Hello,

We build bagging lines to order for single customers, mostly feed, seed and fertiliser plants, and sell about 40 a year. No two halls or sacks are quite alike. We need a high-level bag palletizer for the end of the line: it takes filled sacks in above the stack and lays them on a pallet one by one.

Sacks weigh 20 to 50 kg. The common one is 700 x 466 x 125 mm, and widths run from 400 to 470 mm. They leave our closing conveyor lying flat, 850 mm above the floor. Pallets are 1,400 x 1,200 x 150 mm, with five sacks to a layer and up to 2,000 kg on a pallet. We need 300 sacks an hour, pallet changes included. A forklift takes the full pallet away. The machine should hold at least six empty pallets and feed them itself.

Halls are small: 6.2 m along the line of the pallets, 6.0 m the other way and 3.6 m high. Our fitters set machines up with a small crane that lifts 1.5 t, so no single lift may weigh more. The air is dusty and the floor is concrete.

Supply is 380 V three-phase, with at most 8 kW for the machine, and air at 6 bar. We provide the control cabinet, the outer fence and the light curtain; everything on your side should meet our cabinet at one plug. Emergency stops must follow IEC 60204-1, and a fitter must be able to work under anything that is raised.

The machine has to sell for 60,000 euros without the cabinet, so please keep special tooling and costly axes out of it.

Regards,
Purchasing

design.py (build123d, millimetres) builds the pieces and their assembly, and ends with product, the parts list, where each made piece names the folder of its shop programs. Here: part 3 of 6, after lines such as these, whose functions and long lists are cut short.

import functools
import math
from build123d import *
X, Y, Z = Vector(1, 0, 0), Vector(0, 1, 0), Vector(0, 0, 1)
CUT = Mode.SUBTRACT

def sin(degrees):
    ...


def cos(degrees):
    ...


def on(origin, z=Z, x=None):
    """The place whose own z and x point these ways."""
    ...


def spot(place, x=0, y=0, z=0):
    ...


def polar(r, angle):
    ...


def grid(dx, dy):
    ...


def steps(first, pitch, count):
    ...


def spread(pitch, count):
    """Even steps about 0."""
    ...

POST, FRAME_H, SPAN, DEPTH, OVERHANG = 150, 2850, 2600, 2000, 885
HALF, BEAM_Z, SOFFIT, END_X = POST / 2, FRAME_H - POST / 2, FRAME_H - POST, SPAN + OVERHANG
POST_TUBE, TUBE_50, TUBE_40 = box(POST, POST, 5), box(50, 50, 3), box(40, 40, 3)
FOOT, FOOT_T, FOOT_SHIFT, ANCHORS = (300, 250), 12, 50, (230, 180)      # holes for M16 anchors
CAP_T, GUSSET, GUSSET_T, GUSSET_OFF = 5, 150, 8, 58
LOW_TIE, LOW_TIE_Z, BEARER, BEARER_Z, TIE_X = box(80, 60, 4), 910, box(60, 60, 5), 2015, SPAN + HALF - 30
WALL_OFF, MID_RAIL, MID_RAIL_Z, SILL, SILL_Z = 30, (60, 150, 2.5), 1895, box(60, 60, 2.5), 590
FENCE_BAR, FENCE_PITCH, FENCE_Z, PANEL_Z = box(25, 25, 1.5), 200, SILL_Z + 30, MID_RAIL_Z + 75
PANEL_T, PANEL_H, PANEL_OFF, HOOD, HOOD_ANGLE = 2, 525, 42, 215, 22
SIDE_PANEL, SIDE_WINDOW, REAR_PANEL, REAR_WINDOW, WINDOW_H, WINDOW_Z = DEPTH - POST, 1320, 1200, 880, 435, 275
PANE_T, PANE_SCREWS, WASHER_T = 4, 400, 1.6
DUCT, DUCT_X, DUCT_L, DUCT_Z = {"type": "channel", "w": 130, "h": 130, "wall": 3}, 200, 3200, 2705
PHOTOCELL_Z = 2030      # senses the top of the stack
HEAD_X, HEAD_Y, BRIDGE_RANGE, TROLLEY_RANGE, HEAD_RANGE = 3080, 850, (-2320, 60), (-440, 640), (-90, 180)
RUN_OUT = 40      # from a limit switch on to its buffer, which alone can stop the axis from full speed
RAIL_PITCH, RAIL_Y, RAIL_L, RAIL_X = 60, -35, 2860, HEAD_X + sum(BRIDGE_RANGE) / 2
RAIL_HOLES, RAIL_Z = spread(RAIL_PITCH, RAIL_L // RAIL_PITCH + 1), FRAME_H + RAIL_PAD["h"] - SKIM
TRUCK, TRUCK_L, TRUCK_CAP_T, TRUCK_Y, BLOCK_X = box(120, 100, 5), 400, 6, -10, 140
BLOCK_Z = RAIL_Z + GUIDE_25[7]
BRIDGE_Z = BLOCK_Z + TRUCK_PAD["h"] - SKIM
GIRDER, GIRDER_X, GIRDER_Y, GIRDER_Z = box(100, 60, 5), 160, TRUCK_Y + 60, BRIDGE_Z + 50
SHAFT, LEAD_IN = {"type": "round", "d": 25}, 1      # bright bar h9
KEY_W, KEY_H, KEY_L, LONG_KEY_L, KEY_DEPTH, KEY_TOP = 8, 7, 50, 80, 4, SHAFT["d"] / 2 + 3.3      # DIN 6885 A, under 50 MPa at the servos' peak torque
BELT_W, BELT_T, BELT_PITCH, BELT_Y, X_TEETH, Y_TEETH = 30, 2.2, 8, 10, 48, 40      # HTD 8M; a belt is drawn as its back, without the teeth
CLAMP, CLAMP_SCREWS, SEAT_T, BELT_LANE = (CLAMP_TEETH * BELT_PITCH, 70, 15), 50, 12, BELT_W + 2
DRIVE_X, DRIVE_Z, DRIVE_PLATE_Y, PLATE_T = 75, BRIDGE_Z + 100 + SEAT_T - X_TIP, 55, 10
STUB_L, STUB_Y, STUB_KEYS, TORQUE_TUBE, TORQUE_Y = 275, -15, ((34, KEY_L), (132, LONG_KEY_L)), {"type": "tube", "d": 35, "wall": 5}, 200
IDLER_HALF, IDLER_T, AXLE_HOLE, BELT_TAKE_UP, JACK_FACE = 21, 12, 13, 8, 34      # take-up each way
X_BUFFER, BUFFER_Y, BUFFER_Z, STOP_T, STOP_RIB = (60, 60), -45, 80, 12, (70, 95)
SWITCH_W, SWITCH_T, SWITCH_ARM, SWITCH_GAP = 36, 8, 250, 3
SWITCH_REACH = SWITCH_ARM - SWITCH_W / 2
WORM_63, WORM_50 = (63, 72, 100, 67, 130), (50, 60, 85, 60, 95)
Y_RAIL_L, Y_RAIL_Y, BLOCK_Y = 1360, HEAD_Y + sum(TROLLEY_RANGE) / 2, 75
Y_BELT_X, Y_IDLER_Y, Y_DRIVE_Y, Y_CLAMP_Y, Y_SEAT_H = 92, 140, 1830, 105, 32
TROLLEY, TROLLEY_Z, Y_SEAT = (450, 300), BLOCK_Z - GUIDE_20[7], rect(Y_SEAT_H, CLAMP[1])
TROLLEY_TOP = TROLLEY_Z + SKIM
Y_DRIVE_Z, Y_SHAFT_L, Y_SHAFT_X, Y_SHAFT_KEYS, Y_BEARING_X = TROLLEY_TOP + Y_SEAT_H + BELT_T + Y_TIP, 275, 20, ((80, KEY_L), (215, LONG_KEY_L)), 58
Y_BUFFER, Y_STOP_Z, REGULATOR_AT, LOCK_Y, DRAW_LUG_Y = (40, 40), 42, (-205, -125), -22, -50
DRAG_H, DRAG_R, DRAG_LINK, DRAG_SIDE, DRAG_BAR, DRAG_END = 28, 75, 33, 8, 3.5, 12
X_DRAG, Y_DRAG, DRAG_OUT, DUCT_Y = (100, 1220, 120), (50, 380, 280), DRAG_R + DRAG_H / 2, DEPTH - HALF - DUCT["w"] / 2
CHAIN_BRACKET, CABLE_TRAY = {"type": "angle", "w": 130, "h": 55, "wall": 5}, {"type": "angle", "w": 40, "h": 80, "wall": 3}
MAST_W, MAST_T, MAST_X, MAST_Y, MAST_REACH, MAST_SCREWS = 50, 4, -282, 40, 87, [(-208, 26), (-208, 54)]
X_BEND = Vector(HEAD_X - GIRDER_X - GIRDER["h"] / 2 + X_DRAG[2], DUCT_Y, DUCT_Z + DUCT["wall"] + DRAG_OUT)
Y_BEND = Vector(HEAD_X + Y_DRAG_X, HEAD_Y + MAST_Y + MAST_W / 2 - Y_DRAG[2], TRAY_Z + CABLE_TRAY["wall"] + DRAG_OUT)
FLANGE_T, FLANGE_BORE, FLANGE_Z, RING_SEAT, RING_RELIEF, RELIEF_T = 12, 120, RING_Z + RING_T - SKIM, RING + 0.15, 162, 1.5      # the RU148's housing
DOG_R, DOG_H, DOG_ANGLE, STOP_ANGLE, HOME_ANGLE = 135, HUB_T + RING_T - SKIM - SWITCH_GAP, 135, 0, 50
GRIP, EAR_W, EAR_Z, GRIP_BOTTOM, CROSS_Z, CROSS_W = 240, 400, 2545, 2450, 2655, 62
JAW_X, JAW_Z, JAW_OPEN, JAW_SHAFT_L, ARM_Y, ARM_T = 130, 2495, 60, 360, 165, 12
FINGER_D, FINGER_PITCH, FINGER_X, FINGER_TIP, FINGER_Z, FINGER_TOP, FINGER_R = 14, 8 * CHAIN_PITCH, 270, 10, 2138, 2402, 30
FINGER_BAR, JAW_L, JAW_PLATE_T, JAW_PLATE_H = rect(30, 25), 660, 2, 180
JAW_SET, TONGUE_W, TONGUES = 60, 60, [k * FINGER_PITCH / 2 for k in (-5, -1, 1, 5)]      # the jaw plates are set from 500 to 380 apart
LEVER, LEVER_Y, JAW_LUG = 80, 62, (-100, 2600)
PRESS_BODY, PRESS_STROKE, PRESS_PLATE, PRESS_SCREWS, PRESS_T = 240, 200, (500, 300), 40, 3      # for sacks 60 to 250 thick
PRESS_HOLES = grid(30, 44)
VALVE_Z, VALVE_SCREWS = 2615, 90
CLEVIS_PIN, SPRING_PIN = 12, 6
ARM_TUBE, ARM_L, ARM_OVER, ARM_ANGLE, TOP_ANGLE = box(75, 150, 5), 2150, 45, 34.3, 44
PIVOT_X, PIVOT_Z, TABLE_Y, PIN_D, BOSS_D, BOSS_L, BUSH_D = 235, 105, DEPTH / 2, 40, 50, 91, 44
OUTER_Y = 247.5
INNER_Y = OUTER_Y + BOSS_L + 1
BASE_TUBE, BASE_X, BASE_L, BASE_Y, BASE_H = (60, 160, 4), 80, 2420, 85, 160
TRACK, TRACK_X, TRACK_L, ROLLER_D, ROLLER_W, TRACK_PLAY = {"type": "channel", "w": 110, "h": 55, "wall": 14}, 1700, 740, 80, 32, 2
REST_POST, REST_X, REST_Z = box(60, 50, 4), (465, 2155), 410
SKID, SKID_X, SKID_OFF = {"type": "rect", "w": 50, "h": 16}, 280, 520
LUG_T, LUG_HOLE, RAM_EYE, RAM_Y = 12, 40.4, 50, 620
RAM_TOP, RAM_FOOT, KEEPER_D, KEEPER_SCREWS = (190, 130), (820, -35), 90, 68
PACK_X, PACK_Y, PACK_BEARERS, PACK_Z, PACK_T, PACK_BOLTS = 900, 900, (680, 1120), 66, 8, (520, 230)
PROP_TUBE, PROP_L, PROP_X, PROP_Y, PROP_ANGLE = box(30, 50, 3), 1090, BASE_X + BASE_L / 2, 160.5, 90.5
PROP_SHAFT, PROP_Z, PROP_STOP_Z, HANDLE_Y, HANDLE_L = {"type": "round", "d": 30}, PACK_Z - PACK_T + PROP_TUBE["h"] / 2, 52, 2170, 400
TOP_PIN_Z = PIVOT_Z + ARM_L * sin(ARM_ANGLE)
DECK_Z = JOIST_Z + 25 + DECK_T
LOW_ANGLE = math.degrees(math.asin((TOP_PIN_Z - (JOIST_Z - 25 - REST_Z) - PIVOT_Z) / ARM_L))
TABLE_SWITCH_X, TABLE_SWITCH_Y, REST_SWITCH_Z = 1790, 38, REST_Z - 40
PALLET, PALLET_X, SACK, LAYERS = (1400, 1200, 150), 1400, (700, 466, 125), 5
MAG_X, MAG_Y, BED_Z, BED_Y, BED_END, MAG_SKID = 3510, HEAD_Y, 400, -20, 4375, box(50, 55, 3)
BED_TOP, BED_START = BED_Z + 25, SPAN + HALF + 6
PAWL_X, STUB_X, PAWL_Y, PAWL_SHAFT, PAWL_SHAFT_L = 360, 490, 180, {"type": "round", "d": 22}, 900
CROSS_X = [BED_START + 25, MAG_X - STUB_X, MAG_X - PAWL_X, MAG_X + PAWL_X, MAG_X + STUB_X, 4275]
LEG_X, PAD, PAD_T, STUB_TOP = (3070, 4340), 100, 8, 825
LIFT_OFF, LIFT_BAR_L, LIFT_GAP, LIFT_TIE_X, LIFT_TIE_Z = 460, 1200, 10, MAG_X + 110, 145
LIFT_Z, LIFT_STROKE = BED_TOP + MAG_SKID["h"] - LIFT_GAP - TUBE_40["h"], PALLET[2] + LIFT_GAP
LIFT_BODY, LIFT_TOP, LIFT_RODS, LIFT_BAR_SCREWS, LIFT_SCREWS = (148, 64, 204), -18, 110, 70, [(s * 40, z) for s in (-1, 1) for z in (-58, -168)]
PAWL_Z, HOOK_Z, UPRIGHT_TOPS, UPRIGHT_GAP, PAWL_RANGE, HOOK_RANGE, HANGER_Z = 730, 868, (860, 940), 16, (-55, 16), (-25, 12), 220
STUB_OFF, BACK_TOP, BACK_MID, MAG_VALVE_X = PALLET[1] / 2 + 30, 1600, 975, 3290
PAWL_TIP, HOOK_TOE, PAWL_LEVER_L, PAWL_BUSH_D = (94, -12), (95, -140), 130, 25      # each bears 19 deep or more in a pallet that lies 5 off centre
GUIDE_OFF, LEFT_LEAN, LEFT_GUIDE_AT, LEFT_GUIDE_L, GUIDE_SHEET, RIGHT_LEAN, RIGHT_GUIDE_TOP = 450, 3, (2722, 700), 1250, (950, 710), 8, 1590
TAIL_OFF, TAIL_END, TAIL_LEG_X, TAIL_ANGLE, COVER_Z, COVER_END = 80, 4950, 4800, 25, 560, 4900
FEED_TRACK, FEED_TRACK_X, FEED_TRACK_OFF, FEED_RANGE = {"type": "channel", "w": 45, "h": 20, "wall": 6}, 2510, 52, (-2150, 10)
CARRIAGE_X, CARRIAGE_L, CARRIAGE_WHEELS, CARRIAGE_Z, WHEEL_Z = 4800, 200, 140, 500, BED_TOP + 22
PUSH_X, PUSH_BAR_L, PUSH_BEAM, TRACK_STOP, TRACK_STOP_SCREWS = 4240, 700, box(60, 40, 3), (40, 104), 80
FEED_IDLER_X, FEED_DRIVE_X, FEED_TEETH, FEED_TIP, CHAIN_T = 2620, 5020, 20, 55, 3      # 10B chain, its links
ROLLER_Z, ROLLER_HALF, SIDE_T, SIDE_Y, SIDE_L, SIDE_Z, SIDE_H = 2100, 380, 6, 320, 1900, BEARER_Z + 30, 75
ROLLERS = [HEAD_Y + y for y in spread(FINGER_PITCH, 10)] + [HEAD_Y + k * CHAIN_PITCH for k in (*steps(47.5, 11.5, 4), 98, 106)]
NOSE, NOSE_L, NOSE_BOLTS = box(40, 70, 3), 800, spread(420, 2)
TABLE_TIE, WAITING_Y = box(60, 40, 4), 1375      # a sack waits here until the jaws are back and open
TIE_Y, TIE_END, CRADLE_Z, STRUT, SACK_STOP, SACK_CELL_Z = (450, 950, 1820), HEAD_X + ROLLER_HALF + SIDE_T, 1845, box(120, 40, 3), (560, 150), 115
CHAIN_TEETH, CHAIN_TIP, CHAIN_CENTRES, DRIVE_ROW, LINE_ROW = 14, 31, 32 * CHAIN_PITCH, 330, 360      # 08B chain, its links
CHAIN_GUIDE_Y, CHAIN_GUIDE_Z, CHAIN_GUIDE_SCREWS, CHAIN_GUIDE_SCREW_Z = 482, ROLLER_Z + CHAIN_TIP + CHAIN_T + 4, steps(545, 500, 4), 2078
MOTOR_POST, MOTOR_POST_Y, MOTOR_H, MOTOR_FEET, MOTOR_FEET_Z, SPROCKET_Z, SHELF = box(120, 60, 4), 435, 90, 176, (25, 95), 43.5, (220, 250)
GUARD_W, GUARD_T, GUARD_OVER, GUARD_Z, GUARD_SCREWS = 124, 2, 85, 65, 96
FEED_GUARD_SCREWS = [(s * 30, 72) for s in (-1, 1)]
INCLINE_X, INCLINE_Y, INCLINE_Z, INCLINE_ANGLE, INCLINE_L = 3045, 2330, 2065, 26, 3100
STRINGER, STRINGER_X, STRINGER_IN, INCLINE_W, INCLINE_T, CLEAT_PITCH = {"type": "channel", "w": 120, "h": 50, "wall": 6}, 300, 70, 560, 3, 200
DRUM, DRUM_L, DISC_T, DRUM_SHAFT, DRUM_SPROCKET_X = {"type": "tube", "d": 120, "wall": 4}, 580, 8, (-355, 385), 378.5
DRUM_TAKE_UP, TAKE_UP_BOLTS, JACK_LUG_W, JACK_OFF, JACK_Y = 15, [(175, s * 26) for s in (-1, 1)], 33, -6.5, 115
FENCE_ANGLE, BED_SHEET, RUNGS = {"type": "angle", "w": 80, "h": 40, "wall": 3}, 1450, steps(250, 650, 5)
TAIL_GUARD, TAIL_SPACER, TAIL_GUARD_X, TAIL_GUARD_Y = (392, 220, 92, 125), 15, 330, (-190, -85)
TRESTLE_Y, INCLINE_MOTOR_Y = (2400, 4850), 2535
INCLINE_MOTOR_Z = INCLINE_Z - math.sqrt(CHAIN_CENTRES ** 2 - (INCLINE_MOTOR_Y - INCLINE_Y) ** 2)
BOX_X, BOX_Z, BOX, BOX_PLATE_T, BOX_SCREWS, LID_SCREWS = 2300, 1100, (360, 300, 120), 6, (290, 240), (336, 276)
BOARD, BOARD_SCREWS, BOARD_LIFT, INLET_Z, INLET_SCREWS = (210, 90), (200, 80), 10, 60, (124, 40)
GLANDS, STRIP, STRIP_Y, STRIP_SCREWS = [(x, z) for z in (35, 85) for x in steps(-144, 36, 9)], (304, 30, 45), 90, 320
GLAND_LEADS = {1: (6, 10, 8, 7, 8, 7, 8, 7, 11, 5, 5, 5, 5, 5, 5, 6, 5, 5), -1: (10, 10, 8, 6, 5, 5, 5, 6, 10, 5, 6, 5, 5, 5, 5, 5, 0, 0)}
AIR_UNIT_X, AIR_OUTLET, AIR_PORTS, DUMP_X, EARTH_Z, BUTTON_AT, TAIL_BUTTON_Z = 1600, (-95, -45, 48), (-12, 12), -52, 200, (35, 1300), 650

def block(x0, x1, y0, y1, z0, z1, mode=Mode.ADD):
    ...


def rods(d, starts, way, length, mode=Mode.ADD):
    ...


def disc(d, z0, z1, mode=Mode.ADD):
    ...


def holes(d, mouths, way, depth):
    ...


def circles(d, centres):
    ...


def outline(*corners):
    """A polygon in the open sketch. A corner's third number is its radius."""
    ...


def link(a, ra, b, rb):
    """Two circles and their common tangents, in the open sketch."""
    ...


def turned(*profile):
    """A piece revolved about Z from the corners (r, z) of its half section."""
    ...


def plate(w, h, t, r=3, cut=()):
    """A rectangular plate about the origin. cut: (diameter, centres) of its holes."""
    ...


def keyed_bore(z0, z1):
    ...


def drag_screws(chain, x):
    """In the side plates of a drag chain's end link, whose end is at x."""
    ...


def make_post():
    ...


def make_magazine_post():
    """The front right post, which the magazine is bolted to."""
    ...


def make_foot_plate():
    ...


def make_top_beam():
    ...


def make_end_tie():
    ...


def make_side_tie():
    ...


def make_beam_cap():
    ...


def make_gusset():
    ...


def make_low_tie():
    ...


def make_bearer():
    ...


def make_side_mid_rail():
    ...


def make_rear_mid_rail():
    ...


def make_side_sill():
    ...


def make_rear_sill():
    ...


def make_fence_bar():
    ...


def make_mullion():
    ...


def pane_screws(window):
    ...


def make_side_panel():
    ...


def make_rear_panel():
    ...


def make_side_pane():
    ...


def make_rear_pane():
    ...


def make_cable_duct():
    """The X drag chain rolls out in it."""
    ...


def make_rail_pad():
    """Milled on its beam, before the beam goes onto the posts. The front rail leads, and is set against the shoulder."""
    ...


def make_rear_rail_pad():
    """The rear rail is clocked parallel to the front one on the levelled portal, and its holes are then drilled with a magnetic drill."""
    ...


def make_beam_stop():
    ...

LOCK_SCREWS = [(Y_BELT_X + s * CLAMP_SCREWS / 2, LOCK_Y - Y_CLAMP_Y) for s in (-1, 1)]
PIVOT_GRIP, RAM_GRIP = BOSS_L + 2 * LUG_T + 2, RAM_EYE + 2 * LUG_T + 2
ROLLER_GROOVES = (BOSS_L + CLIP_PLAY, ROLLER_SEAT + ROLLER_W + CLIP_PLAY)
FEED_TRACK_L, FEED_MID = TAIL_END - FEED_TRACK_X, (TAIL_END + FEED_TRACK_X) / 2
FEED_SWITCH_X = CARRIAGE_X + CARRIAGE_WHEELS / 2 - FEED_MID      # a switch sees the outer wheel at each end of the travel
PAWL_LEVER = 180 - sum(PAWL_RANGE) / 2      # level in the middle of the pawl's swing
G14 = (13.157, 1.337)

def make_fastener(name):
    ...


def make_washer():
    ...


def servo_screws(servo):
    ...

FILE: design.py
def make_servo_rotor(servo):
    frame, length, _, _, _, spindle, out = servo
    with BuildPart() as p:
        disc(spindle, -out, 0.88 * length)
        disc(0.45 * frame, 25, 0.7 * length)
        block(0, spindle / 2 + 2.5, -3, 3, 3 - out, -8)
    return p.part


def worm_housing(worm):
    """The output lies along Z, the worm along Y at x = -centres."""
    centres, half, width, side, top = worm
    with BuildSketch(Plane.XY.offset(-width / 2), mode=Mode.PRIVATE) as sketch:
        outline((-centres - 32, -half, 10), (half, -half, 22), (half, half, 22), (-centres - 32, half, 10))
    extrude(sketch.sketch, width)
    rods(1.15 * centres, [(-centres, half, 0)], Y, top - half)
    for s in (-1, 1):
        holes(8, [(x, y, s * width / 2) for x, y in grid(side, side)], Z * -s, 14)
        for y in (-18, 0, 18):
            block(-centres - 32, -centres - 27, y + s * 22 - 2, y + s * 22 + 2, -width / 2 + 8, width / 2 - 8, CUT)


def make_reducer(worm, servo):
    centres, half, width, _, top = worm
    with BuildPart() as p:
        worm_housing(worm)
        block(-centres - servo[0] / 2, -centres + servo[0] / 2, top - 14, top, -servo[0] / 2, servo[0] / 2)
        holes(servo[2] + 0.05, [(-centres, top, 0)], -Y, 4)
        holes(servo[4], [(-centres + a, top, b) for a, b in servo_screws(servo)], -Y, 14)
        holes(32.1, [(-centres, top, 0)], -Y, top + half - 12)
        holes(40.1, [(-centres, 10 - half + 5, 0)], Y, 12.1)
        disc(40.1, -width, width, CUT)
        disc(2 * centres - 30, -12.05, 12.05, CUT)
    return p.part


def make_reducer_worm(worm, servo):
    """Drawn from the servo's flange, like the rotor that it takes. Its thread is."""
    _, half, _, _, top = worm
    with BuildPart() as p:
        disc(32, 13 - top - half, -6)
        disc(40, 15.05 - top - half, 27.05 - top - half)
        disc(servo[5] + 0.02, -servo[6] - 2, 0, CUT)
        block(0, servo[5] / 2 + 2.8, -3, 3, -servo[6] - 2, 0, CUT)
    return p.part


def make_reducer_wheel(worm):
    """The hollow output shaft with its wheel, and a collar for the set screw. Its teeth are."""
    centres, _, width, _, _ = worm
    with BuildPart() as p:
        disc(40, -width / 2, width / 2 + 14)
        disc(2 * centres - 33, -12, 12)
        keyed_bore(-width, width)
        holes(6, [(0, 0, width / 2 + 8)], Y, 25)
    return p.part


def induction_motor(place, d, length):
    """Finned frame, fan cowl and terminal box, along the place's z."""
    with Locations(place):
        with Locations((0, 0, 0.35 * length)):
            Cylinder(d / 2 - 9, 0.7 * length)
            with PolarLocations(d / 2 - 7, 20, 9):
                Box(12, 4, 0.62 * length)
        with Locations((0, 0, 0.85 * length)):
            Cylinder(d / 2, 0.3 * length)
        with Locations((-d / 2, 0, 0.35 * length)):
            Box(50, 75, 75)


def make_gearmotor():
    """Helical, foot-mounted. The output leaves along Z from the face on z = 0; the feet are toward -Y."""
    with BuildPart() as p:
        disc(150, -120, 0)
        chamfer(p.edges().sort_by(Axis.Z)[-1], 12)
        block(-55, 55, -MOTOR_H, 0, -110, -10)
        block(-MOTOR_FEET / 2 - 14, MOTOR_FEET / 2 + 14, -MOTOR_H, 14 - MOTOR_H, -110, -10)
        induction_motor(on((0, 0, -120), -Z, X), 166, 255)
        holes(11, [(s * MOTOR_FEET / 2, -MOTOR_H, -z) for s in (-1, 1) for z in MOTOR_FEET_Z], Y, 14)
        holes(6, [(s * GUARD_SCREWS / 2, 0, 0) for s in (-1, 1)], -Z, 12)
        disc(30.1, -60, 0, CUT)
        disc(50.1, -40.05, -19.95, CUT)
    return p.part


def make_output_shaft(out):
    with BuildPart() as p:
        disc(30, -59, out - 30)
        disc(50, -40, -20)
        disc(SHAFT["d"], 0, out)
        block(0, SHAFT["d"] / 2 + 3, -KEY_W / 2, KEY_W / 2, out - 27, out - 3)
    return p.part


def make_worm_gearmotor():
    centres, _, width, _, top = WORM_50
    with BuildPart() as p:
        worm_housing(WORM_50)
        induction_motor(on((-centres, top, 0), Y, Z), 140, 220)
        disc(30.1, width / 2 - 60, width, CUT)
        disc(50.1, width / 2 - 40.05, width / 2 - 19.95, CUT)
    return p.part


def make_air_barrel(stroke):
    """50 bore, with a rear clevis whose pin lies along Y at the origin."""
    with BuildPart() as p:
        with BuildSketch(Plane.XY.offset(25)):
            RectangleRounded(64, 64, 10)
        extrude(amount=stroke + 42)
        block(-13, 13, -13, 13, 0, 25)
        rods(26, [(0, -13, 0)], Y, 26)
        block(-15, 15, -6.3, 6.3, -15, 24, CUT)
        holes(CLEVIS_PIN, [(0, -13, 0)], Y, 26)
        rods(14, [(30, 0, z) for z in (34, stroke + 58)], X, 12)      # G1/4 throttles
        disc(50, 35, 55 + stroke, CUT)
        disc(16.1, 50, 70 + stroke, CUT)
    return p.part


def make_air_rod(shut):
    """Drawn about the pin of its fork. shut: from pin to pin with the rod drawn in."""
    with BuildPart() as p:
        disc(49.9, 35 - shut, 55 - shut)
        disc(16, 50 - shut, -36)
        block(-11, 11, -13, 13, -40, 0)
        rods(22, [(0, -13, 0)], Y, 26)
        block(-15, 15, -6.3, 6.3, -33, 15, CUT)
        holes(CLEVIS_PIN, [(0, -13, 0)], Y, 26)
    return p.part


def make_press_body():
    """Guided cylinder, 32 bore, hanging from z = 0."""
    with BuildPart() as p:
        block(-24, 24, -56, 56, -PRESS_BODY, 0)
        holes(8, [(0, s * PRESS_SCREWS / 2, 0) for s in (-1, 1)], -Z, 14)
        holes(16.1, [(0, s * 42, -PRESS_BODY) for s in (-1, 1)], Z, PRESS_BODY - 4)
        disc(32, -25 - PRESS_STROKE, -15, CUT)
        disc(12.1, -PRESS_BODY, -20, CUT)
    return p.part


def make_press_slide():
    with BuildPart() as p:
        block(-22, 22, -55, 55, -PRESS_BODY - 14, -PRESS_BODY - 2)
        rods(16, [(0, s * 42, -PRESS_BODY - 2) for s in (-1, 1)], Z, PRESS_BODY - 4)
        disc(12, -PRESS_BODY - 2, -20)
        disc(31.9, -25, -15)
        holes(8, [(x, y, -PRESS_BODY - 14) for x, y in PRESS_HOLES], Z, 12)
    return p.part


def make_lift_body():
    """Guided cylinder, 50 bore. It hangs under its plate, whose top is on z = 0."""
    w, d, h = LIFT_BODY
    with BuildPart() as p:
        block(-w / 2, w / 2, -d / 2, d / 2, LIFT_TOP - h, LIFT_TOP)
        holes(25.1, [(x, 0, LIFT_TOP) for x in spread(LIFT_RODS, 2)], -Z, h)
        for s in (-1, 1):
            holes(8, [(x, s * d / 2, z) for x, z in LIFT_SCREWS], Y * -s, 14)
        rods(14, [(-w / 2, 0, LIFT_TOP - z) for z in (20, h - 20)], -X, 12)      # G1/4 throttles
        disc(50, LIFT_TOP - 32 - LIFT_STROKE, LIFT_TOP - 12, CUT)
        disc(20.1, LIFT_TOP - 20, LIFT_TOP, CUT)
    return p.part


def make_lift_slide():
    w, d, h = LIFT_BODY
    with BuildPart() as p:
        block(1 - w / 2, w / 2 - 1, 2 - d / 2, d / 2 - 2, LIFT_TOP + 2, 0)
        rods(25, [(x, 0, LIFT_TOP + 2) for x in spread(LIFT_RODS, 2)], -Z, h + LIFT_STROKE / 2)
        disc(20, LIFT_TOP - 20 - LIFT_STROKE, LIFT_TOP + 2)
        disc(49.9, LIFT_TOP - 32 - LIFT_STROKE, LIFT_TOP - 12 - LIFT_STROKE)
        holes(8, [(x, 0, 0) for x in spread(LIFT_BAR_SCREWS, 2)], -Z, 16)
    return p.part


def ram_eye():
    rods(80, [(0, -RAM_EYE / 2, 0)], Y, RAM_EYE)
    holes(BUSH_D, [(0, -RAM_EYE / 2, 0)], Y, RAM_EYE)


def make_ram_barrel(shut, stroke):
    """80 bore, single-acting, with a burst valve in its G3/8 port."""
    with BuildPart() as p:
        disc(95, 55, shut - 105)
        disc(104, shut - 145, shut - 105)
        block(-25, 25, -RAM_EYE / 2, RAM_EYE / 2, 25, 55)
        ram_eye()
        rods(26, [(40, 0, 110)], X, 40)
        disc(80, 150, 210 + stroke, CUT)
        disc(40.1, 200, shut, CUT)
    return p.part


def make_ram_rod(shut):
    with BuildPart() as p:
        disc(79.9, 150 - shut, 210 - shut)
        disc(40, 200 - shut, -30)
        ram_eye()
    return p.part


def make_power_pack():
    """Tank, pump, valve block and motor on one foot."""
    with BuildPart() as p:
        add(plate(PACK_BOLTS[0] + 40, PACK_BOLTS[1] + 30, 8, 8, [(9, grid(*PACK_BOLTS))]))
        with BuildSketch(Plane.XY.offset(8)):
            with Locations((-140, 0)):
                RectangleRounded(300, 200, 12)
        extrude(amount=230)
        rods(40, [(-230, 0, 238)], Z, 22)      # filler and breather
        block(10, 70, -65, 65, 8, 175)
        rods(30, [(40, -65, 110)], -Y, 55)      # lowering valve
        rods(24, [(40, s * 35, 175) for s in (-1, 1)], Z, 20)      # G3/8 outlets
        induction_motor(on((70, 0, 95), X, -Y), 170, 225)
    return p.part


# ---------------------------------------------------------------- Bought: sensors, valves and electrics
def make_buffer(d, length):
    return turned((0, -8), (4, -8), (4, 0), (d / 2, 0), (d / 2, length - 3), (d / 2 - 3, length), (0, length))


def make_switch():
    """An M12 x 1 barrel whose face is on z = 0, with its plug."""
    return turned((0, 0), (6, 0), (6, -55), (5, -55), (5, -68), (0, -68))


def make_regulator():
    with BuildPart() as p:
        add(turned((0, PLATE_T), (6, PLATE_T), (6, 0), (12, 0), (12, -25), (19, -28), (19, -110), (7, -116), (7, -128), (0, -128)))
        for way in (X, -Y):
            holes(G14[0], [way * -19 - Z * 45], way, 10)      # G1/4
    return p.part


def make_air_unit():
    """The plant's air comes in at +X through a shut-off valve, filter, regulator and safety dump valve, and leaves by two outlets."""
    x, y, z = AIR_OUTLET
    with BuildPart() as p:
        add(plate(VALVE_SCREWS + 20, 70, 20, 3, [(5.5, [(s * VALVE_SCREWS / 2, 0) for s in (-1, 1)])]))
        block(x - 15, 65, y - 25, y + 25, 20, 2 * z - 20)
        rods(46, [(0, y - 25, z)], -Y, 95)      # bowl
        rods(36, [(0, y + 25, z)], Y, 55)      # knob
        rods(40, [(0, y, 2 * z - 20)], Z, 20)      # gauge
        rods(24, [(48, y, 2 * z - 20)], Z, 16)      # shut-off
        block(DUMP_X - 15, DUMP_X + 15, y - 15, y + 15, 2 * z - 20, 2 * z + 25)      # the dump valve's coil
        rods(24, [(DUMP_X, y - 25, z)], -Y, 50)      # its silencer
        rods(22, [(65, y, z)], X, 40)      # G3/8 coupling
        holes(10, [(105, y, z)], -X, 40)
        rods(18, [(x, y, z + v) for v in AIR_PORTS], Y, 40)
    return p.part


def make_earth_lug():
    with BuildPart() as p:
        with BuildSketch():
            link((0, 0), 6, (0, 15), 3)
            circles(6.4, [(0, 0)])
        extrude(amount=1)
        rods(6, [(0, 14, 3)], Y, 10)
    return p.part


def make_valve_block():
    with BuildPart() as p:
        add(plate(VALVE_SCREWS + 20, 70, 20, 3, [(5.5, [(s * VALVE_SCREWS / 2, 0) for s in (-1, 1)])]))
        for x in (-24, 0, 24):
            block(x - 11, x + 11, -45, 45, 20, 52)
    return p.part


def make_button_box():
    with BuildPart() as p:
        add(plate(56, 70, 4, 4, [(4.5, [(s * 20, 0) for s in (-1, 1)])]))
        block(-15, 15, -35, 35, 4, 20)
        block(-28, 28, -35, 35, 20, 55)
        holes(9, [(s * 20, 0, 4) for s in (-1, 1)], Z, 55)
        disc(22, 45, 55, CUT)
    return p.part


def make_stop_button():
    return turned((0, -10), (11, -10), (11, 0), (14, 0), (14, 14), (20, 16), (20, 26), (12, 31), (0, 32))


def make_terminal_box():
    """Open toward Z. Glands stand on its top and bottom, a seat for the connector on its side."""
    w, h, d = BOX
    with BuildPart() as p:
        add(plate(w, h, d, 6))
        block(2 - w / 2, w / 2 - 2, 2 - h / 2, h / 2 - 2, 5, d, CUT)
        rods(22, [(x, y, 5) for x, y in grid(*LID_SCREWS)], Z, d - 5)
        holes(5, [(x, y, d) for x, y in grid(*LID_SCREWS)], -Z, 14)
        holes(6.6, [(x, y, 0) for x, y in grid(*BOX_SCREWS)], Z, 5)
        holes(3, [(x, y, 0) for x, y in grid(*BOARD_SCREWS)], Z, 5)
        holes(4, [(x, y, 0) for x, y in grid(STRIP_SCREWS, 2 * STRIP_Y)], Z, 5)
        for s, leads in GLAND_LEADS.items():
            for (x, z), lead in zip(GLANDS, leads):
                rods(26, [(x, s * h / 2, z)], Y * s, 20 if lead else 5)
                if lead:
                    holes(lead + 0.2, [(x, s * (h / 2 - 3), z)], Y * s, 25)
        block(w / 2 - 7, w / 2 - 1, -70, 70, INLET_Z - 30, INLET_Z + 30)
        block(w / 2 - 7, w / 2, -45, 45, INLET_Z - 16, INLET_Z + 16, CUT)
        holes(4, [(w / 2, y, INLET_Z + z) for y, z in grid(*INLET_SCREWS)], -X, 7)
    return p.part


def make_terminal_strip():
    """A row of terminals on a rail."""
    with BuildPart() as p:
        add(plate(STRIP_SCREWS + 16, STRIP[1], 2, 1, [(4.5, [(s * STRIP_SCREWS / 2, 0) for s in (-1, 1)])]))
        add(plate(*STRIP, 1))
    return p.part


def make_connector():
    """Keyed bulkhead housing with its insert and locking lever."""
    with BuildPart() as p:
        add(plate(INLET_SCREWS[0] + 14, INLET_SCREWS[1] + 14, 4, 5, [(4.5, grid(*INLET_SCREWS))]))
        add(plate(108, 42, 30, 5))
        block(-48, 48, -16, 16, 18, 30, CUT)
        block(-6, 6, 13, 16, 18, 30)
        rods(8, [(-40, 25, 22)], X, 80)
        block(-40, 40, 20, 25, 20, 24)
    return p.part


def make_terminal_lid():
    return plate(*BOX[:2], 3, 6, [(5.5, grid(*LID_SCREWS))])


# ---------------------------------------------------------------- What the machine works on
def make_pallet():
    w, d, h = PALLET
    with BuildPart() as p:
        add(plate(w, d, h, 30))
        with Locations(*[(s * 365, 0, 63.5) for s in (-1, 1)]):
            Box(300, d, 83, mode=CUT)
        with Locations(*[(0, s * 260, 52.5) for s in (-1, 1)]):
            Box(w, 340, 105, mode=CUT)
        with Locations((0, 0, h)), GridLocations(220, 280, 6, 4):
            Box(180, 240, 12, mode=CUT)
    return p.part


def make_sack():
    w, d, h = SACK
    with BuildPart() as p:
        for z, less, r in ((0, 130, 70), (0.15, 40, 60), (0.5, 2, 35), (0.85, 40, 60), (1, 130, 70)):
            with BuildSketch(Plane.XY.offset(z * h)):
                RectangleRounded(w - less, d - less, r)
        loft()
        Box(w, d, h, align=(Align.CENTER, Align.CENTER, Align.MIN), mode=Mode.INTERSECT)
    return p.part


# ---------------------------------------------------------------- Places
def facing(x, y, z, t):
    """A plate t thick that stands across Y, with its middle at y."""
    return on((x, y + t / 2, z), -Y, X)


def sideways(x, y, z, t):
    """A plate t thick that stands across X, with its middle at x."""
    return on((x - t / 2, y, z), X, Y)


def each(places, *within):
    return [a * b for a in places for b in within]


def at(points, z=0):
    return [Pos(x, y, z) for x, y in points]


def aim(a, b, pin_way):
    """A cylinder from pin a toward pin b."""
    return on(a, b - a, pin_way.cross(b - a))


FLIP, ABOUT = Rot(0, 180, 0), Rot(0, 0, 180)
ENDS = ((0, 1), (DEPTH, -1))      # front and rear of the portal, and the way inward
POSTS = [(x, y, s) for x in (0, SPAN) for y, s in ENDS]
SIDE_WALL = on((-PANEL_OFF, DEPTH / 2, PANEL_Z), X, Y)
REAR_WALLS = [on((SPAN / 2 + s * (REAR_PANEL / 2 + 25), DEPTH + PANEL_OFF, PANEL_Z), -Y, X) for s in (-1, 1)]
PANE_BOLTS = [SIDE_WALL * p for p in at(pane_screws(SIDE_WINDOW))] + each(REAR_WALLS, *at(pane_screws(REAR_WINDOW)))
X_RAILS = [Pos(RAIL_X, y + s * RAIL_Y, RAIL_Z) for y, s in ENDS]
X_STOPS = [on((HEAD_X + end + k * (TRUCK_L / 2 + X_BUFFER[1]), y + s * BUFFER_Y, FRAME_H), X * -k, Y * -k) for y, s in ENDS for end, k in zip(BRIDGE_RANGE, (-1, 1))]
X_PULLEYS = [on((DRIVE_X, y + s * BELT_Y, DRIVE_Z), Y * s, Z) for y, s in ENDS]
X_IDLERS = [on((END_X, y + s * BELT_Y, DRIVE_Z), Y * -s, Z) for y, s in ENDS]
STUBS = [on((DRIVE_X, y + s * STUB_Y, DRIVE_Z), Y * s, Z) for y, s in ENDS]
X_REDUCER = on((DRIVE_X, DRIVE_PLATE_Y + PLATE_T + WORM_63[2] / 2, DRIVE_Z), -Y, X)
X_WHEEL = on(X_REDUCER.position, Y, Z)
X_BEARING = on((DRIVE_X, DEPTH - DRIVE_PLATE_Y - PLATE_T, DRIVE_Z), -Y, X)

TRUCKS = [Pos(HEAD_X, y + s * TRUCK_Y, GIRDER_Z) * Rot(0, 0, 90 - 90 * s) for y, s in ENDS]
SEATS = [Pos(HEAD_X, y + s * BELT_Y, BRIDGE_Z + TRUCK["h"]) for y, s in ENDS]
X_CLAMPS = each(SEATS, *[Pos(s * CLAMP[0] / 2, 0, SEAT_T + PLATE_T) for s in (-1, 1)])
Y_RAILS = [on((HEAD_X + s * GIRDER_X, Y_RAIL_Y, BLOCK_Z), -Z, Y) for s in (-1, 1)]
Y_STOPS = [on((HEAD_X + s * GIRDER_X, HEAD_Y + end + k * (TROLLEY[1] / 2 + Y_BUFFER[1]), BRIDGE_Z), Y * -k, X * -k) for s in (1, -1) for end, k in zip(TROLLEY_RANGE, (-1, 1))]
Y_PULLEY, Y_IDLER = (on((HEAD_X + Y_BELT_X, y, Y_DRIVE_Z), X, Y) for y in (Y_DRIVE_Y, Y_IDLER_Y))
Y_IDLER_REACH = GIRDER_X + GIRDER["h"] / 2 - GIRDER["wall"] - Y_BELT_X
Y_REDUCER = on((HEAD_X + GIRDER_X + GIRDER["h"] / 2 + WORM_50[2] / 2, Y_DRIVE_Y, Y_DRIVE_Z), -X, -Z)
Y_WHEEL, Y_SHAFT = on(Y_REDUCER.position, X, Y), on((HEAD_X + Y_SHAFT_X, Y_DRIVE_Y, Y_DRIVE_Z), X, Y)
Y_BEARING = on((HEAD_X + Y_BEARING_X, Y_DRIVE_Y, Y_DRIVE_Z), -X, -Y)
X_CHAIN, Y_CHAIN = Pos(X_BEND), on(Y_BEND, Z, -Y)
DRAG_SEATS = [place * Pos(x, y, s * DRAG_R - DRAG_H / 2 - t) * FLIP      # the fixed and then the moving end of each drag chain
              for place, chain, walls in ((X_CHAIN, X_DRAG, (DUCT["wall"], CHAIN_BRACKET["wall"])), (Y_CHAIN, Y_DRAG, (CABLE_TRAY["wall"], MAST_T)))
              for run, s, t in zip(chain[1:], (-1, 1), walls) for x, y in drag_screws(chain, -run)]

HEAD = Pos(HEAD_X, HEAD_Y, 0)
Y_CLAMPS = [HEAD * on((Y_BELT_X, s * Y_CLAMP_Y, TROLLEY_TOP + Y_SEAT_H), Z, Y) for s in (1, -1)]
Y_SEATS = [HEAD * Pos(Y_BELT_X, s * Y_CLAMP_Y, TROLLEY_TOP + Y_SEAT_H / 2) for s in (1, -1)]
Y_LOCKS = [HEAD * p * FLIP for p in at(LOCK_SCREWS, TROLLEY_Z - PLATE_T)]
R_REDUCER, R_WHEEL = (HEAD * on((0, 0, TROLLEY_Z + PLATE_T + WORM_50[2] / 2), way, X) for way in (-Z, Z))
X_SERVO, Y_SERVO, R_SERVO = (place * Pos(-worm[0], worm[4], 0) * Rot(-90, 0, 0) * Rot(0, 0, turn)
                             for place, worm, turn in ((X_REDUCER, WORM_63, 0), (Y_REDUCER, WORM_50, 0), (R_REDUCER, WORM_50, -90)))
JAWS = [HEAD * turn * Pos(JAW_X, 0, JAW_Z) for turn in (Location(), ABOUT)]      # right, left
JAW_BEARINGS = each(JAWS, *[on((0, s * GRIP / 2, 0), Y * s, X * -s) for s in (-1, 1)])
FINGER_BARS = each(JAWS, Pos(FINGER_X - JAW_X, 0, FINGER_TOP - JAW_Z))
TONGUE_SEATS = each(FINGER_BARS, *[Pos(0, y, -FINGER_BAR["w"] - JAW_PLATE_T) * FLIP for y in TONGUES])
PRESS = HEAD * Pos(0, 0, CROSS_Z) * Rot(0, 0, 90)
PRESS_Z = -PRESS_BODY - 14 - PRESS_T
VALVES = [HEAD * on((0, GRIP / 2, VALVE_Z), Y, -X), on((MAG_VALVE_X, 2 * MAG_Y - BED_Y - 25 - PLATE_T, BED_Z - 50), -Y, X)]      # gripper, magazine

PAWL_FRAMES = [Pos(MAG_X, PAWL_Y, PAWL_Z), Pos(MAG_X, 2 * MAG_Y - PAWL_Y, HOOK_Z) * ABOUT]      # front, rear


def air_cylinder(frame, pin_way, foot, tip, ends):
    """Places and sizes of a cylinder from the pin at foot to a lever's tip(angle), which swings between ends: drawn in, run out."""
    a, b, way = spot(frame, *foot), spot(frame, *tip(0)), spot(frame, *pin_way) - frame.position
    shut, out = (math.dist(foot, tip(angle)) for angle in ends)
    return {"barrel": aim(a, b, way), "rod": Pos(b - a) * aim(a, b, way), "pin": way, "shut": shut, "stroke": out - shut, "range": [round(v - (b - a).length, 3) + 0 for v in (shut, out)]}


AIR = [air_cylinder(jaw, Y, (JAW_LUG[0] - JAW_X, LEVER_Y, JAW_LUG[1] - JAW_Z), lambda a: (LEVER * sin(JAW_OPEN / 2 - a), LEVER_Y, LEVER * cos(JAW_OPEN / 2 - a)), (JAW_OPEN, 0)) for jaw in JAWS]
AIR += [air_cylinder(frame, -X, (0, -PAWL_LEVER_L, HANGER_Z - frame.position.Z), lambda a: (0, *polar(PAWL_LEVER_L, PAWL_LEVER + a)), ends[::-1]) for frame, ends in zip(PAWL_FRAMES, (PAWL_RANGE, HOOK_RANGE))]
CLEVISES = [c[end] * on((0, -13, 0), -Y, X) for c in AIR for end in ("barrel", "rod")]


def scissor(angle):
    """The inner and the outer arms' frames, about their common pin."""
    centre = Pos(PIVOT_X + ARM_L / 2 * cos(angle), 0, PIVOT_Z + ARM_L / 2 * sin(angle))
    return centre * Rot(0, -angle, 0), centre * Rot(0, angle, 0)


def ram_ends(angle, y=0):
    inner, outer = scissor(angle)
    return spot(outer, RAM_FOOT[0], y, RAM_FOOT[1]), spot(inner, RAM_TOP[0], y, RAM_TOP[1])


def across(y):
    """A place in the front half of the table and its twin behind, with the way inward."""
    return (y, 1), (2 * TABLE_Y - y, -1)


def bosses(frame, y, stations, inward=1):
    return [frame * on((x, v - inward * s * BOSS_L / 2, 0), Y * s * inward, X) for x in stations for v, s in across(y)]


INNER, OUTER = scissor(ARM_ANGLE)

RAM_SHUT, RAM_NOW, RAM_OUT = (math.dist(*ram_ends(angle)) for angle in (LOW_ANGLE, ARM_ANGLE, TOP_ANGLE))
RAMS = [ram_ends(ARM_ANGLE, y) for y, _ in across(RAM_Y)]
RAM_PINS = [frame * on((x, y - s * RAM_GRIP / 2, z), Y * s, X) for frame, (x, z) in ((OUTER, RAM_FOOT), (INNER, RAM_TOP)) for y, s in across(RAM_Y)]
PIVOT_PINS = each(bosses(Pos(PIVOT_X, 0, PIVOT_Z), INNER_Y, [0], -1) + bosses(Pos(PIVOT_X, 0, TOP_PIN_Z), OUTER_Y, [0]), Pos(0, 0, -LUG_T - 1))
ROLLER_PINS = bosses(INNER, INNER_Y, [ARM_L / 2]) + bosses(OUTER, OUTER_Y, [ARM_L / 2], -1)
ROLLER_CLIPS = [on(spot(p, z=groove + 0.05), spot(p, z=1) - p.position, X * s) for groove in ROLLER_GROOVES for p, s in zip(ROLLER_PINS, (-1, -1, 1, 1))]
INNER_BOSSES, OUTER_BOSSES = bosses(INNER, INNER_Y, steps(-ARM_L / 2, ARM_L / 2, 3)), bosses(OUTER, OUTER_Y, [-ARM_L / 2, ARM_L / 2])
CENTRE_BOSSES = bosses(OUTER, OUTER_Y, [0])
PACK = Pos(PACK_X, PACK_Y, PACK_Z)
BASE_SIDES = [Pos(BASE_X + BASE_L / 2, y, BASE_H / 2) * Rot(0, 0, 90 - 90 * s) for y, s in across(BASE_Y + BASE_TUBE[0] / 2)]
PROPS = [Pos(PROP_X, y, PROP_Z) for y, _ in across(PROP_Y)]
PROP_STOPS = [Pos(PROP_X, y, PROP_Z) * Rot(0, PROP_ANGLE, 0) * Pos(-PROP_STOP_Z, 0, PROP_TUBE["h"] / 2) for y, _ in across(BASE_Y + BASE_TUBE[0] + PROP_TUBE["w"] / 2)]


def sack_places():
    """Five to a layer: two lengthwise and three across, turned about from layer to layer."""
    w, d, h = SACK
    layer = [Pos(s * w / 2, (d - PALLET[1]) / 2 + 8, 0) for s in (-1, 1)] + [Pos(k * d, (PALLET[1] - w) / 2 - 8, 0) * Rot(0, 0, 90) for k in (-1, 0, 1)]
    return each([Pos(PALLET_X, MAG_Y, DECK_Z + SKID["h"] + PALLET[2] + k * h) * Rot(0, 0, 180 * k) for k in range(LAYERS)], *layer)


BED_RAILS = (BED_Y, 2 * MAG_Y - BED_Y)
BED_LEGS = [(x, y) for x in LEG_X for y in BED_RAILS] + [(TAIL_LEG_X, MAG_Y + s * TAIL_OFF) for s in (-1, 1)]
UPRIGHTS = [(s * PAWL_X, k) for s in (-1, 1) for k in (-1, 1)]
STUBS_AT = [(MAG_X + s * STUB_X, MAG_Y - STUB_OFF) for s in (-1, 1)]
PADS = [Pos(MAG_X + s * PAWL_X, frame.position.Y, BED_TOP) for frame, way in zip(PAWL_FRAMES, (1, -1)) for s in (-way, way)] + at(STUBS_AT, BED_TOP)
COLLARS = each(PAWL_FRAMES, *[on((s * PAWL_X - UPRIGHT_GAP / 2 - PLATE_T - 0.5, 0, 0), -X, -Y) for s in (-1, 1)])
LIFTS = [Pos(MAG_X, MAG_Y + s * LIFT_OFF, LIFT_Z) for s in (-1, 1)]
LIFT_HANGERS = [lift * facing(0, s * (LIFT_BODY[1] + PAD_T) / 2, 0, PAD_T) for lift, s in zip(LIFTS, (1, -1))]
DOG_X = CARRIAGE_X + CARRIAGE_WHEELS / 2
LEFT_GUIDES = Pos(LEFT_GUIDE_AT[0], MAG_Y, LEFT_GUIDE_AT[1]) * Rot(0, -LEFT_LEAN, 0)
OUTER_STOP = Pos(TAIL_END - TRACK_STOP[0] / 2, MAG_Y, BED_TOP + FEED_TRACK["w"])
INNER_STOP = Pos(FEED_TRACK_X + TRACK_STOP[0] / 2, MAG_Y, BED_TOP + FEED_TRACK["w"] / 2)
FEED_IDLER = on((FEED_IDLER_X, MAG_Y, BED_Z), -Y, X)
AXLE_SEATS = each([*X_IDLERS, FEED_IDLER], *[on((0, 0, s * (IDLER_HALF + IDLER_T)), Z * s) for s in (1, -1)])
FEED_OUT = TAIL_OFF - 25
FEED_FACE = on((FEED_DRIVE_X, MAG_Y + FEED_OUT, BED_Z), -Y, -Z)

ROLLER_PLACES = [on((HEAD_X, y, ROLLER_Z), X, Z) for y in ROLLERS]
NOSE_AT = Pos(HEAD_X, SIDE_Y - NOSE["w"] / 2, SIDE_Z + NOSE["h"] / 2)
INCLINE = Pos(INCLINE_X, INCLINE_Y, INCLINE_Z) * Rot(-INCLINE_ANGLE, 0, 0)
DRUMS = [INCLINE * Pos(0, y, 0) for y in (0, INCLINE_L)]
CHEEK_X = STRINGER_X + STRINGER["wall"] + PLATE_T
DRUM_BEARINGS = each(DRUMS, *[on((s * CHEEK_X, 0, 0), X * s, Y * s) for s in (-1, 1)])
TAIL = DRUMS[1] * ABOUT
TAKE_UP_SEATS = [TAIL * on((s * CHEEK_X, y, z), X * s) for s in (-1, 1) for y, z in TAKE_UP_BOLTS]
JACK_LUGS = [TAIL * on((s * (CHEEK_X + 0.5 + JACK_LUG_W / 2), JACK_Y, 0), Y, Z * s) for s in (-1, 1)]
DRUM_SPROCKET = DRUMS[0] * on((DRUM_SPROCKET_X, 0, 0), X, Z)
TAIL_PAN = DRUMS[1] * Pos(0, 0, -STRINGER["w"] / 2 - TAIL_SPACER - GUARD_T)
GEARMOTORS = [on((HEAD_X + DRIVE_ROW + SPROCKET_Z, ROLLERS[0], ROLLER_Z + CHAIN_CENTRES), -X, -Y), on((INCLINE_X + DRUM_SPROCKET_X - SPROCKET_Z, INCLINE_MOTOR_Y, INCLINE_MOTOR_Z), X, Y)]
MOTOR_SPROCKETS = [*each(GEARMOTORS, Pos(0, 0, SPROCKET_Z)), FEED_FACE * Pos(0, 0, FEED_OUT)]
MOTOR_FEET_AT = [each([motor], *[on((s * MOTOR_FEET / 2, -MOTOR_H, -z), Y) for s in (-1, 1) for z in MOTOR_FEET_Z]) for motor in GEARMOTORS]
INCLINE_SHELF = Pos(GEARMOTORS[1].position - Z * (MOTOR_H + PLATE_T))
GUARD_POSTS = each(GEARMOTORS, *[Pos(s * GUARD_SCREWS / 2, 0, 0) for s in (-1, 1)]) + each([FEED_FACE], *at(FEED_GUARD_SCREWS, PLATE_T))
MOTOR_POST_AT = Pos(TIE_END + MOTOR_POST["w"] / 2, MOTOR_POST_Y, SIDE_Z - 50)
CHAIN_GUIDE = Pos(TIE_END + FENCE_ANGLE["wall"], 0, CHAIN_GUIDE_Z) * FLIP
TERMINALS, AIR_UNIT = (on((x, DEPTH + WALL_OFF + FENCE_BAR["h"] / 2 + t, BOX_Z), Y, -X) for x, t in ((BOX_X, BOX_PLATE_T), (AIR_UNIT_X, PLATE_T)))
INLET = TERMINALS * on((BOX[0] / 2, 0, INLET_Z), X, Y)
BUTTONS = [MOTOR_POST_AT * on((MOTOR_POST["w"] / 2, 0, 35), X, Y), on((-HALF - CAP_T, *BUTTON_AT), -X, Y),      # roller table, front left post
           on((INCLINE_X + STRINGER_X + TUBE_50["w"] + CAP_T, TRESTLE_Y[1], TAIL_BUTTON_Z), X, Y)]      # where the sacks are laid on the belt
EARTHS = [on((BOX_X, DEPTH + WALL_OFF + SILL["w"] / 2, SILL_Z), Y, -X), on((BOX_X - 36, 2 * TABLE_Y - BASE_Y, BASE_H / 2), Y, -X),      # portal, table
          on((LEG_X[0], BED_RAILS[1] + 25, EARTH_Z), Y, X), on((INCLINE_X - STRINGER_X - 25, TRESTLE_Y[0] - 25, EARTH_Z), -Y, -X)]      # magazine, incline
FLANGE_BEARINGS = [X_BEARING, *JAW_BEARINGS, *DRUM_BEARINGS, Y_BEARING]
SWITCH_ARMS = [*[on((HEAD_X + end + k * (TRUCK_L / 2 - RUN_OUT), DEPTH + HALF + SWITCH_T, GIRDER_Z - SWITCH_REACH), -Y, Z) for end, k in zip(BRIDGE_RANGE, (-1, 1))],
               on((HEAD_X + ROLLER_HALF, WAITING_Y, SIDE_Z + 2), Z, -X), on((CROSS_X[2] + 25, MAG_Y + 260, BED_Z + 10), Z, X)]
SWITCH_LUGS = [*[on((HEAD_X + GIRDER_X + GIRDER["h"] / 2, HEAD_Y + end + k * (TROLLEY[1] / 2 - RUN_OUT), BRIDGE_Z + 7 + SWITCH_T), -Z, X) for end, k in zip(TROLLEY_RANGE, (-1, 1))],
               on((REST_X[1] + REST_POST["w"] / 2, 2 * TABLE_Y - BASE_Y - BASE_TUBE[0] / 2, REST_SWITCH_Z), Z, X)]


def held(holder, x, y, out):
    """A switch whose face stands so far out from the back of its holder, where its lock nut bears."""
    return holder * Pos(x, y, out), holder * Pos(x, y, 0) * FLIP


SENSORS, SENSOR_NUTS = zip(
    *[held(arm, SWITCH_REACH, 0, SWITCH_T + HALF + TRUCK_Y - TRUCK["w"] / 2 - SWITCH_GAP) for arm in SWITCH_ARMS[:2]],      # bridge
    held(on((TABLE_SWITCH_X, 2 * TABLE_Y - BASE_Y - BASE_TUBE[0] - TABLE_SWITCH_Y, PIVOT_Z + (TRACK_PLAY + TRACK["w"]) / 2), -Z), 0, 0, TRACK["wall"] + TRACK_PLAY - SWITCH_GAP),      # table up
    held(SWITCH_LUGS[2], SWITCH_W / 2, 0, REST_Z - REST_SWITCH_Z - SWITCH_GAP),      # table down: it sees the deck itself, 1 above its rests
    *[held(on((FEED_MID + s * FEED_SWITCH_X, MAG_Y + FEED_TRACK_OFF, BED_TOP + FEED_TRACK["w"] / 2), -Y), 0, 0, FEED_TRACK["wall"] - 1) for s in (1, -1)],      # pusher
    *[held(lug, SWITCH_W / 2, 0, lug.position.Z - TROLLEY_TOP - SWITCH_GAP) for lug in SWITCH_LUGS[:2]],      # trolley
    held(HEAD * on((*polar(DOG_R, HOME_ANGLE), FLANGE_Z + FLANGE_T), -Z), 0, 0, FLANGE_T),      # head
    held(on((HEAD_X, TIE_Y[0] - SIDE_T / 2, SIDE_Z + SACK_CELL_Z), Y), 0, 0, SIDE_T - 1),      # sack at the stop, which shields the lens
    held(on((SPAN / 2, DEPTH + WALL_OFF + 25, PHOTOCELL_Z), -Y), 0, 0, 49),      # top of the stack
    *[held(arm, SWITCH_REACH, 0, 28) for arm in SWITCH_ARMS[2:]])      # waiting sack, pallet in the magazine
SWITCHES, PHOTOCELLS = SENSORS[:9], SENSORS[9:]

# Screws and set screws on whatever moves or drives go in with medium-strength thread locker.
FASTENERS = {
    "Pane screw": "ISO7380 M6x16", "Pane nut": "ISO7040 M6", "X rail screw": "ISO4762 M6x20", "Y rail screw": "ISO4762 M5x16", "X block screw": "ISO4762 M6x20",
    "Y block screw": "ISO4762 M5x16", "X clamp screw": "ISO4762 M8x20", "Y clamp screw": "ISO4762 M8x30", "Reducer screw": "ISO4762 M8x20", "Y reducer screw": "ISO4762 M8x16",
    "X servo screw": "ISO4762 M8x25", "Servo screw": "ISO4762 M6x25", "Pulley set screw": "ISO4026 M6x10", "Reducer set screw": "ISO4026 M6x8", "Bearing set screw": "ISO4026 M6x6",
    "Sprocket set screw": "ISO4026 M6x8", "Bearing bolt": "ISO4017 M10x25", "Idler axle": "ISO4017 M12x90", "Y idler axle": "ISO4017 M12x140", "Axle nut": "ISO7040 M12",
    "Ring screw": "ISO4762 M8x25", "Hub screw": "ISO4762 M8x35", "Press screw": "ISO4762 M8x20", "Press plate screw": "ISO7380 M8x12", "Valve screw": "ISO4762 M5x30",
    "Jaw plate screw": "ISO4762 M8x16", "Jaw plate washer": "ISO7089 M8", "Keeper screw": "ISO4762 M6x12", "Pack screw": "ISO4017 M8x16", "Track stop screw": "ISO7380 M6x12",
    "Roller screw": "ISO4762 M8x16", "Motor screw": "ISO4762 M10x25", "Guard screw": "ISO7380 M6x12", "Button screw": "ISO4762 M4x8", "Box screw": "ISO4762 M6x12",
    "Connector screw": "ISO4762 M4x10", "Lid screw": "ISO4762 M5x12", "Board screw": "ISO4762 M3x6", "Strip screw": "ISO4762 M4x6", "Earth screw": "ISO4762 M6x10",
    "Axle washer": "ISO7089 M12", "Belt jack screw": "ISO4017 M6x40", "Draw screw": "ISO4017 M8x40", "Seat lock screw": "ISO4762 M8x25", "Seat lock washer": "ISO7089 M8",
    "Head drive screw": "ISO4762 M8x20", "Chain guide screw": "ISO7380 M6x10", "Take-up bolt": "ISO4017 M10x35", "Take-up washer": "ISO7089 M10", "Take-up nut": "ISO7040 M10",
    "Drum jack screw": "ISO4017 M10x90", "Drum jack nut": "ISO4032 M10", "Post bolt": "ISO4017 M8x12", "Hub set screw": "ISO4026 M6x12", "Drag chain screw": "ISO4762 M4x12",
    "Mast screw": "ISO4762 M6x16", "Pin screw": "ISO4762 M6x16", "Pad bolt": "ISO4017 M8x70", "Collar set screw": "ISO4026 M6x8", "Lift screw": "ISO4762 M8x20",
    "Lift bar screw": "ISO4762 M8x16", "Track block screw": "ISO4762 M6x16", "Dog bolt": "ISO4762 M5x25", "Dog nut": "ISO7040 M5", "Nose bolt": "ISO4017 M8x90", "Nose nut": "ISO7040 M8",
    "Motor bolt": "ISO4762 M10x40", "Motor washer": "ISO7089 M10", "Motor nut": "ISO7040 M10", "Tail guard screw": "ISO7380 M6x25"}
COPIES = {}


def lot(name, piece, *places):
    """The copies of a piece, numbered in the order of their places."""
    COPIES[name] = [place * piece for place in places]
    return COPIES[name]


def screws(name, *places):
    return lot(name, make_fastener(FASTENERS[name]), *places)


def shank(name):
    return int(FASTENERS[name].split("x")[1])


def set_screws(name, places, z, on_shaft=SHAFT):
    """Set screws that bear on a shaft, along each place's Y."""
    return screws(name, *[p * on((0, on_shaft["d"] / 2 + shank(name), v), Y) for p, v in zip(places, z)])


def side_screws(reducer, worm, side, grip):
    return [reducer * on((x, y, side * (worm[2] / 2 + grip)), Z * side) for x, y in grid(worm[3], worm[3])]


if __name__ == "__main__":
    assembly = Compound(children=[
        *lot("Foot plate", make_foot_plate(), *[Pos(x, y - s * FOOT_SHIFT, 0) for x, y, s in POSTS]),  # Foot plate
        *lot("Post", make_post(), *[Pos(x, y, FOOT_T) for x, y, _ in POSTS if (x, y) != (SPAN, 0)]),  # Post
        *lot("Magazine post", make_magazine_post(), Pos(SPAN, 0, FOOT_T)),  # Magazine post
        *lot("Top beam", make_top_beam(), *[Pos(CAP_T - HALF, y, BEAM_Z) for y, _ in ENDS]),  # Top beam
        *lot("End tie", make_end_tie(), Pos(END_X, CAP_T - HALF, BEAM_Z)),  # End tie
        *lot("Side tie", make_side_tie(), Pos(0, HALF, BEAM_Z)),  # Side tie
        *lot("Beam cap", make_beam_cap(), *[on((CAP_T - HALF, y, BEAM_Z), -X, Y) for y, _ in ENDS], *[on((END_X, y + s * (CAP_T - HALF), BEAM_Z), Y * -s, X) for y, s in ENDS]),  # Beam cap
        *lot("Gusset", make_gusset(), *[on((x + k * HALF, y - GUSSET_OFF + k * GUSSET_T / 2, SOFFIT), Y * -k, X * k) for y, _ in ENDS for x, k in ((0, 1), (SPAN, -1), (SPAN, 1))], *[on((GUSSET_OFF - s * GUSSET_T / 2, y + s * HALF, SOFFIT), X * s, Y * s) for y, s in ENDS]),  # Gusset
        *lot("Low tie", make_low_tie(), Pos(TIE_X, HALF, LOW_TIE_Z)),  # Low tie
        *lot("Bearer", make_bearer(), Pos(TIE_X, HALF, BEARER_Z)),  # Bearer
        *lot("Side mid rail", make_side_mid_rail(), Pos(-WALL_OFF, HALF, MID_RAIL_Z) * Rot(0, 0, 90)),  # Side mid rail
        *lot("Rear mid rail", make_rear_mid_rail(), Pos(HALF, DEPTH + WALL_OFF, MID_RAIL_Z)),  # Rear mid rail
        *lot("Side sill", make_side_sill(), Pos(-WALL_OFF, HALF, SILL_Z)),  # Side sill
        *lot("Rear sill", make_rear_sill(), Pos(HALF, DEPTH + WALL_OFF, SILL_Z)),  # Rear sill
        *lot("Fence bar", make_fence_bar(), *[Pos(-WALL_OFF, y, FENCE_Z) for y in range(FENCE_PITCH, DEPTH, FENCE_PITCH)], *[Pos(x, DEPTH + WALL_OFF, FENCE_Z) for x in range(FENCE_PITCH, SPAN, FENCE_PITCH)]),  # Fence bar
        *lot("Mullion", make_mullion(), Pos(SPAN / 2, DEPTH + WALL_OFF, PANEL_Z)),  # Mullion
        *lot("Side panel", make_side_panel(), SIDE_WALL),  # Side panel
        *lot("Rear panel", make_rear_panel(), *REAR_WALLS),  # Rear panel
        *lot("Side pane", make_side_pane(), SIDE_WALL * Pos(0, WINDOW_Z, -PANE_T)),  # Side pane
        *lot("Rear pane", make_rear_pane(), *each(REAR_WALLS, Pos(0, WINDOW_Z, -PANE_T))),  # Rear pane
        *screws("Pane screw", *each(PANE_BOLTS, Pos(0, 0, PANEL_T))),  # Pane screw
        *lot("Pane washer", make_washer(), *each(PANE_BOLTS, on((0, 0, -PANE_T), -Z))),  # Pane washer
        *screws("Pane nut", *each(PANE_BOLTS, on((0, 0, -PANE_T - WASHER_T), -Z))),  # Pane nut
        *lot("Cable duct", make_cable_duct(), Pos(DUCT_X, DUCT_Y, DUCT_Z)),  # Cable duct
        *lot("Rail pad", make_rail_pad(), X_RAILS[0]),  # Rail pad
        *lot("Rear rail pad", make_rear_rail_pad(), X_RAILS[1]),  # Rear rail pad
        *lot("Beam stop", make_beam_stop(), *each(X_STOPS, Pos(0, 0, -STOP_T))),  # Beam stop
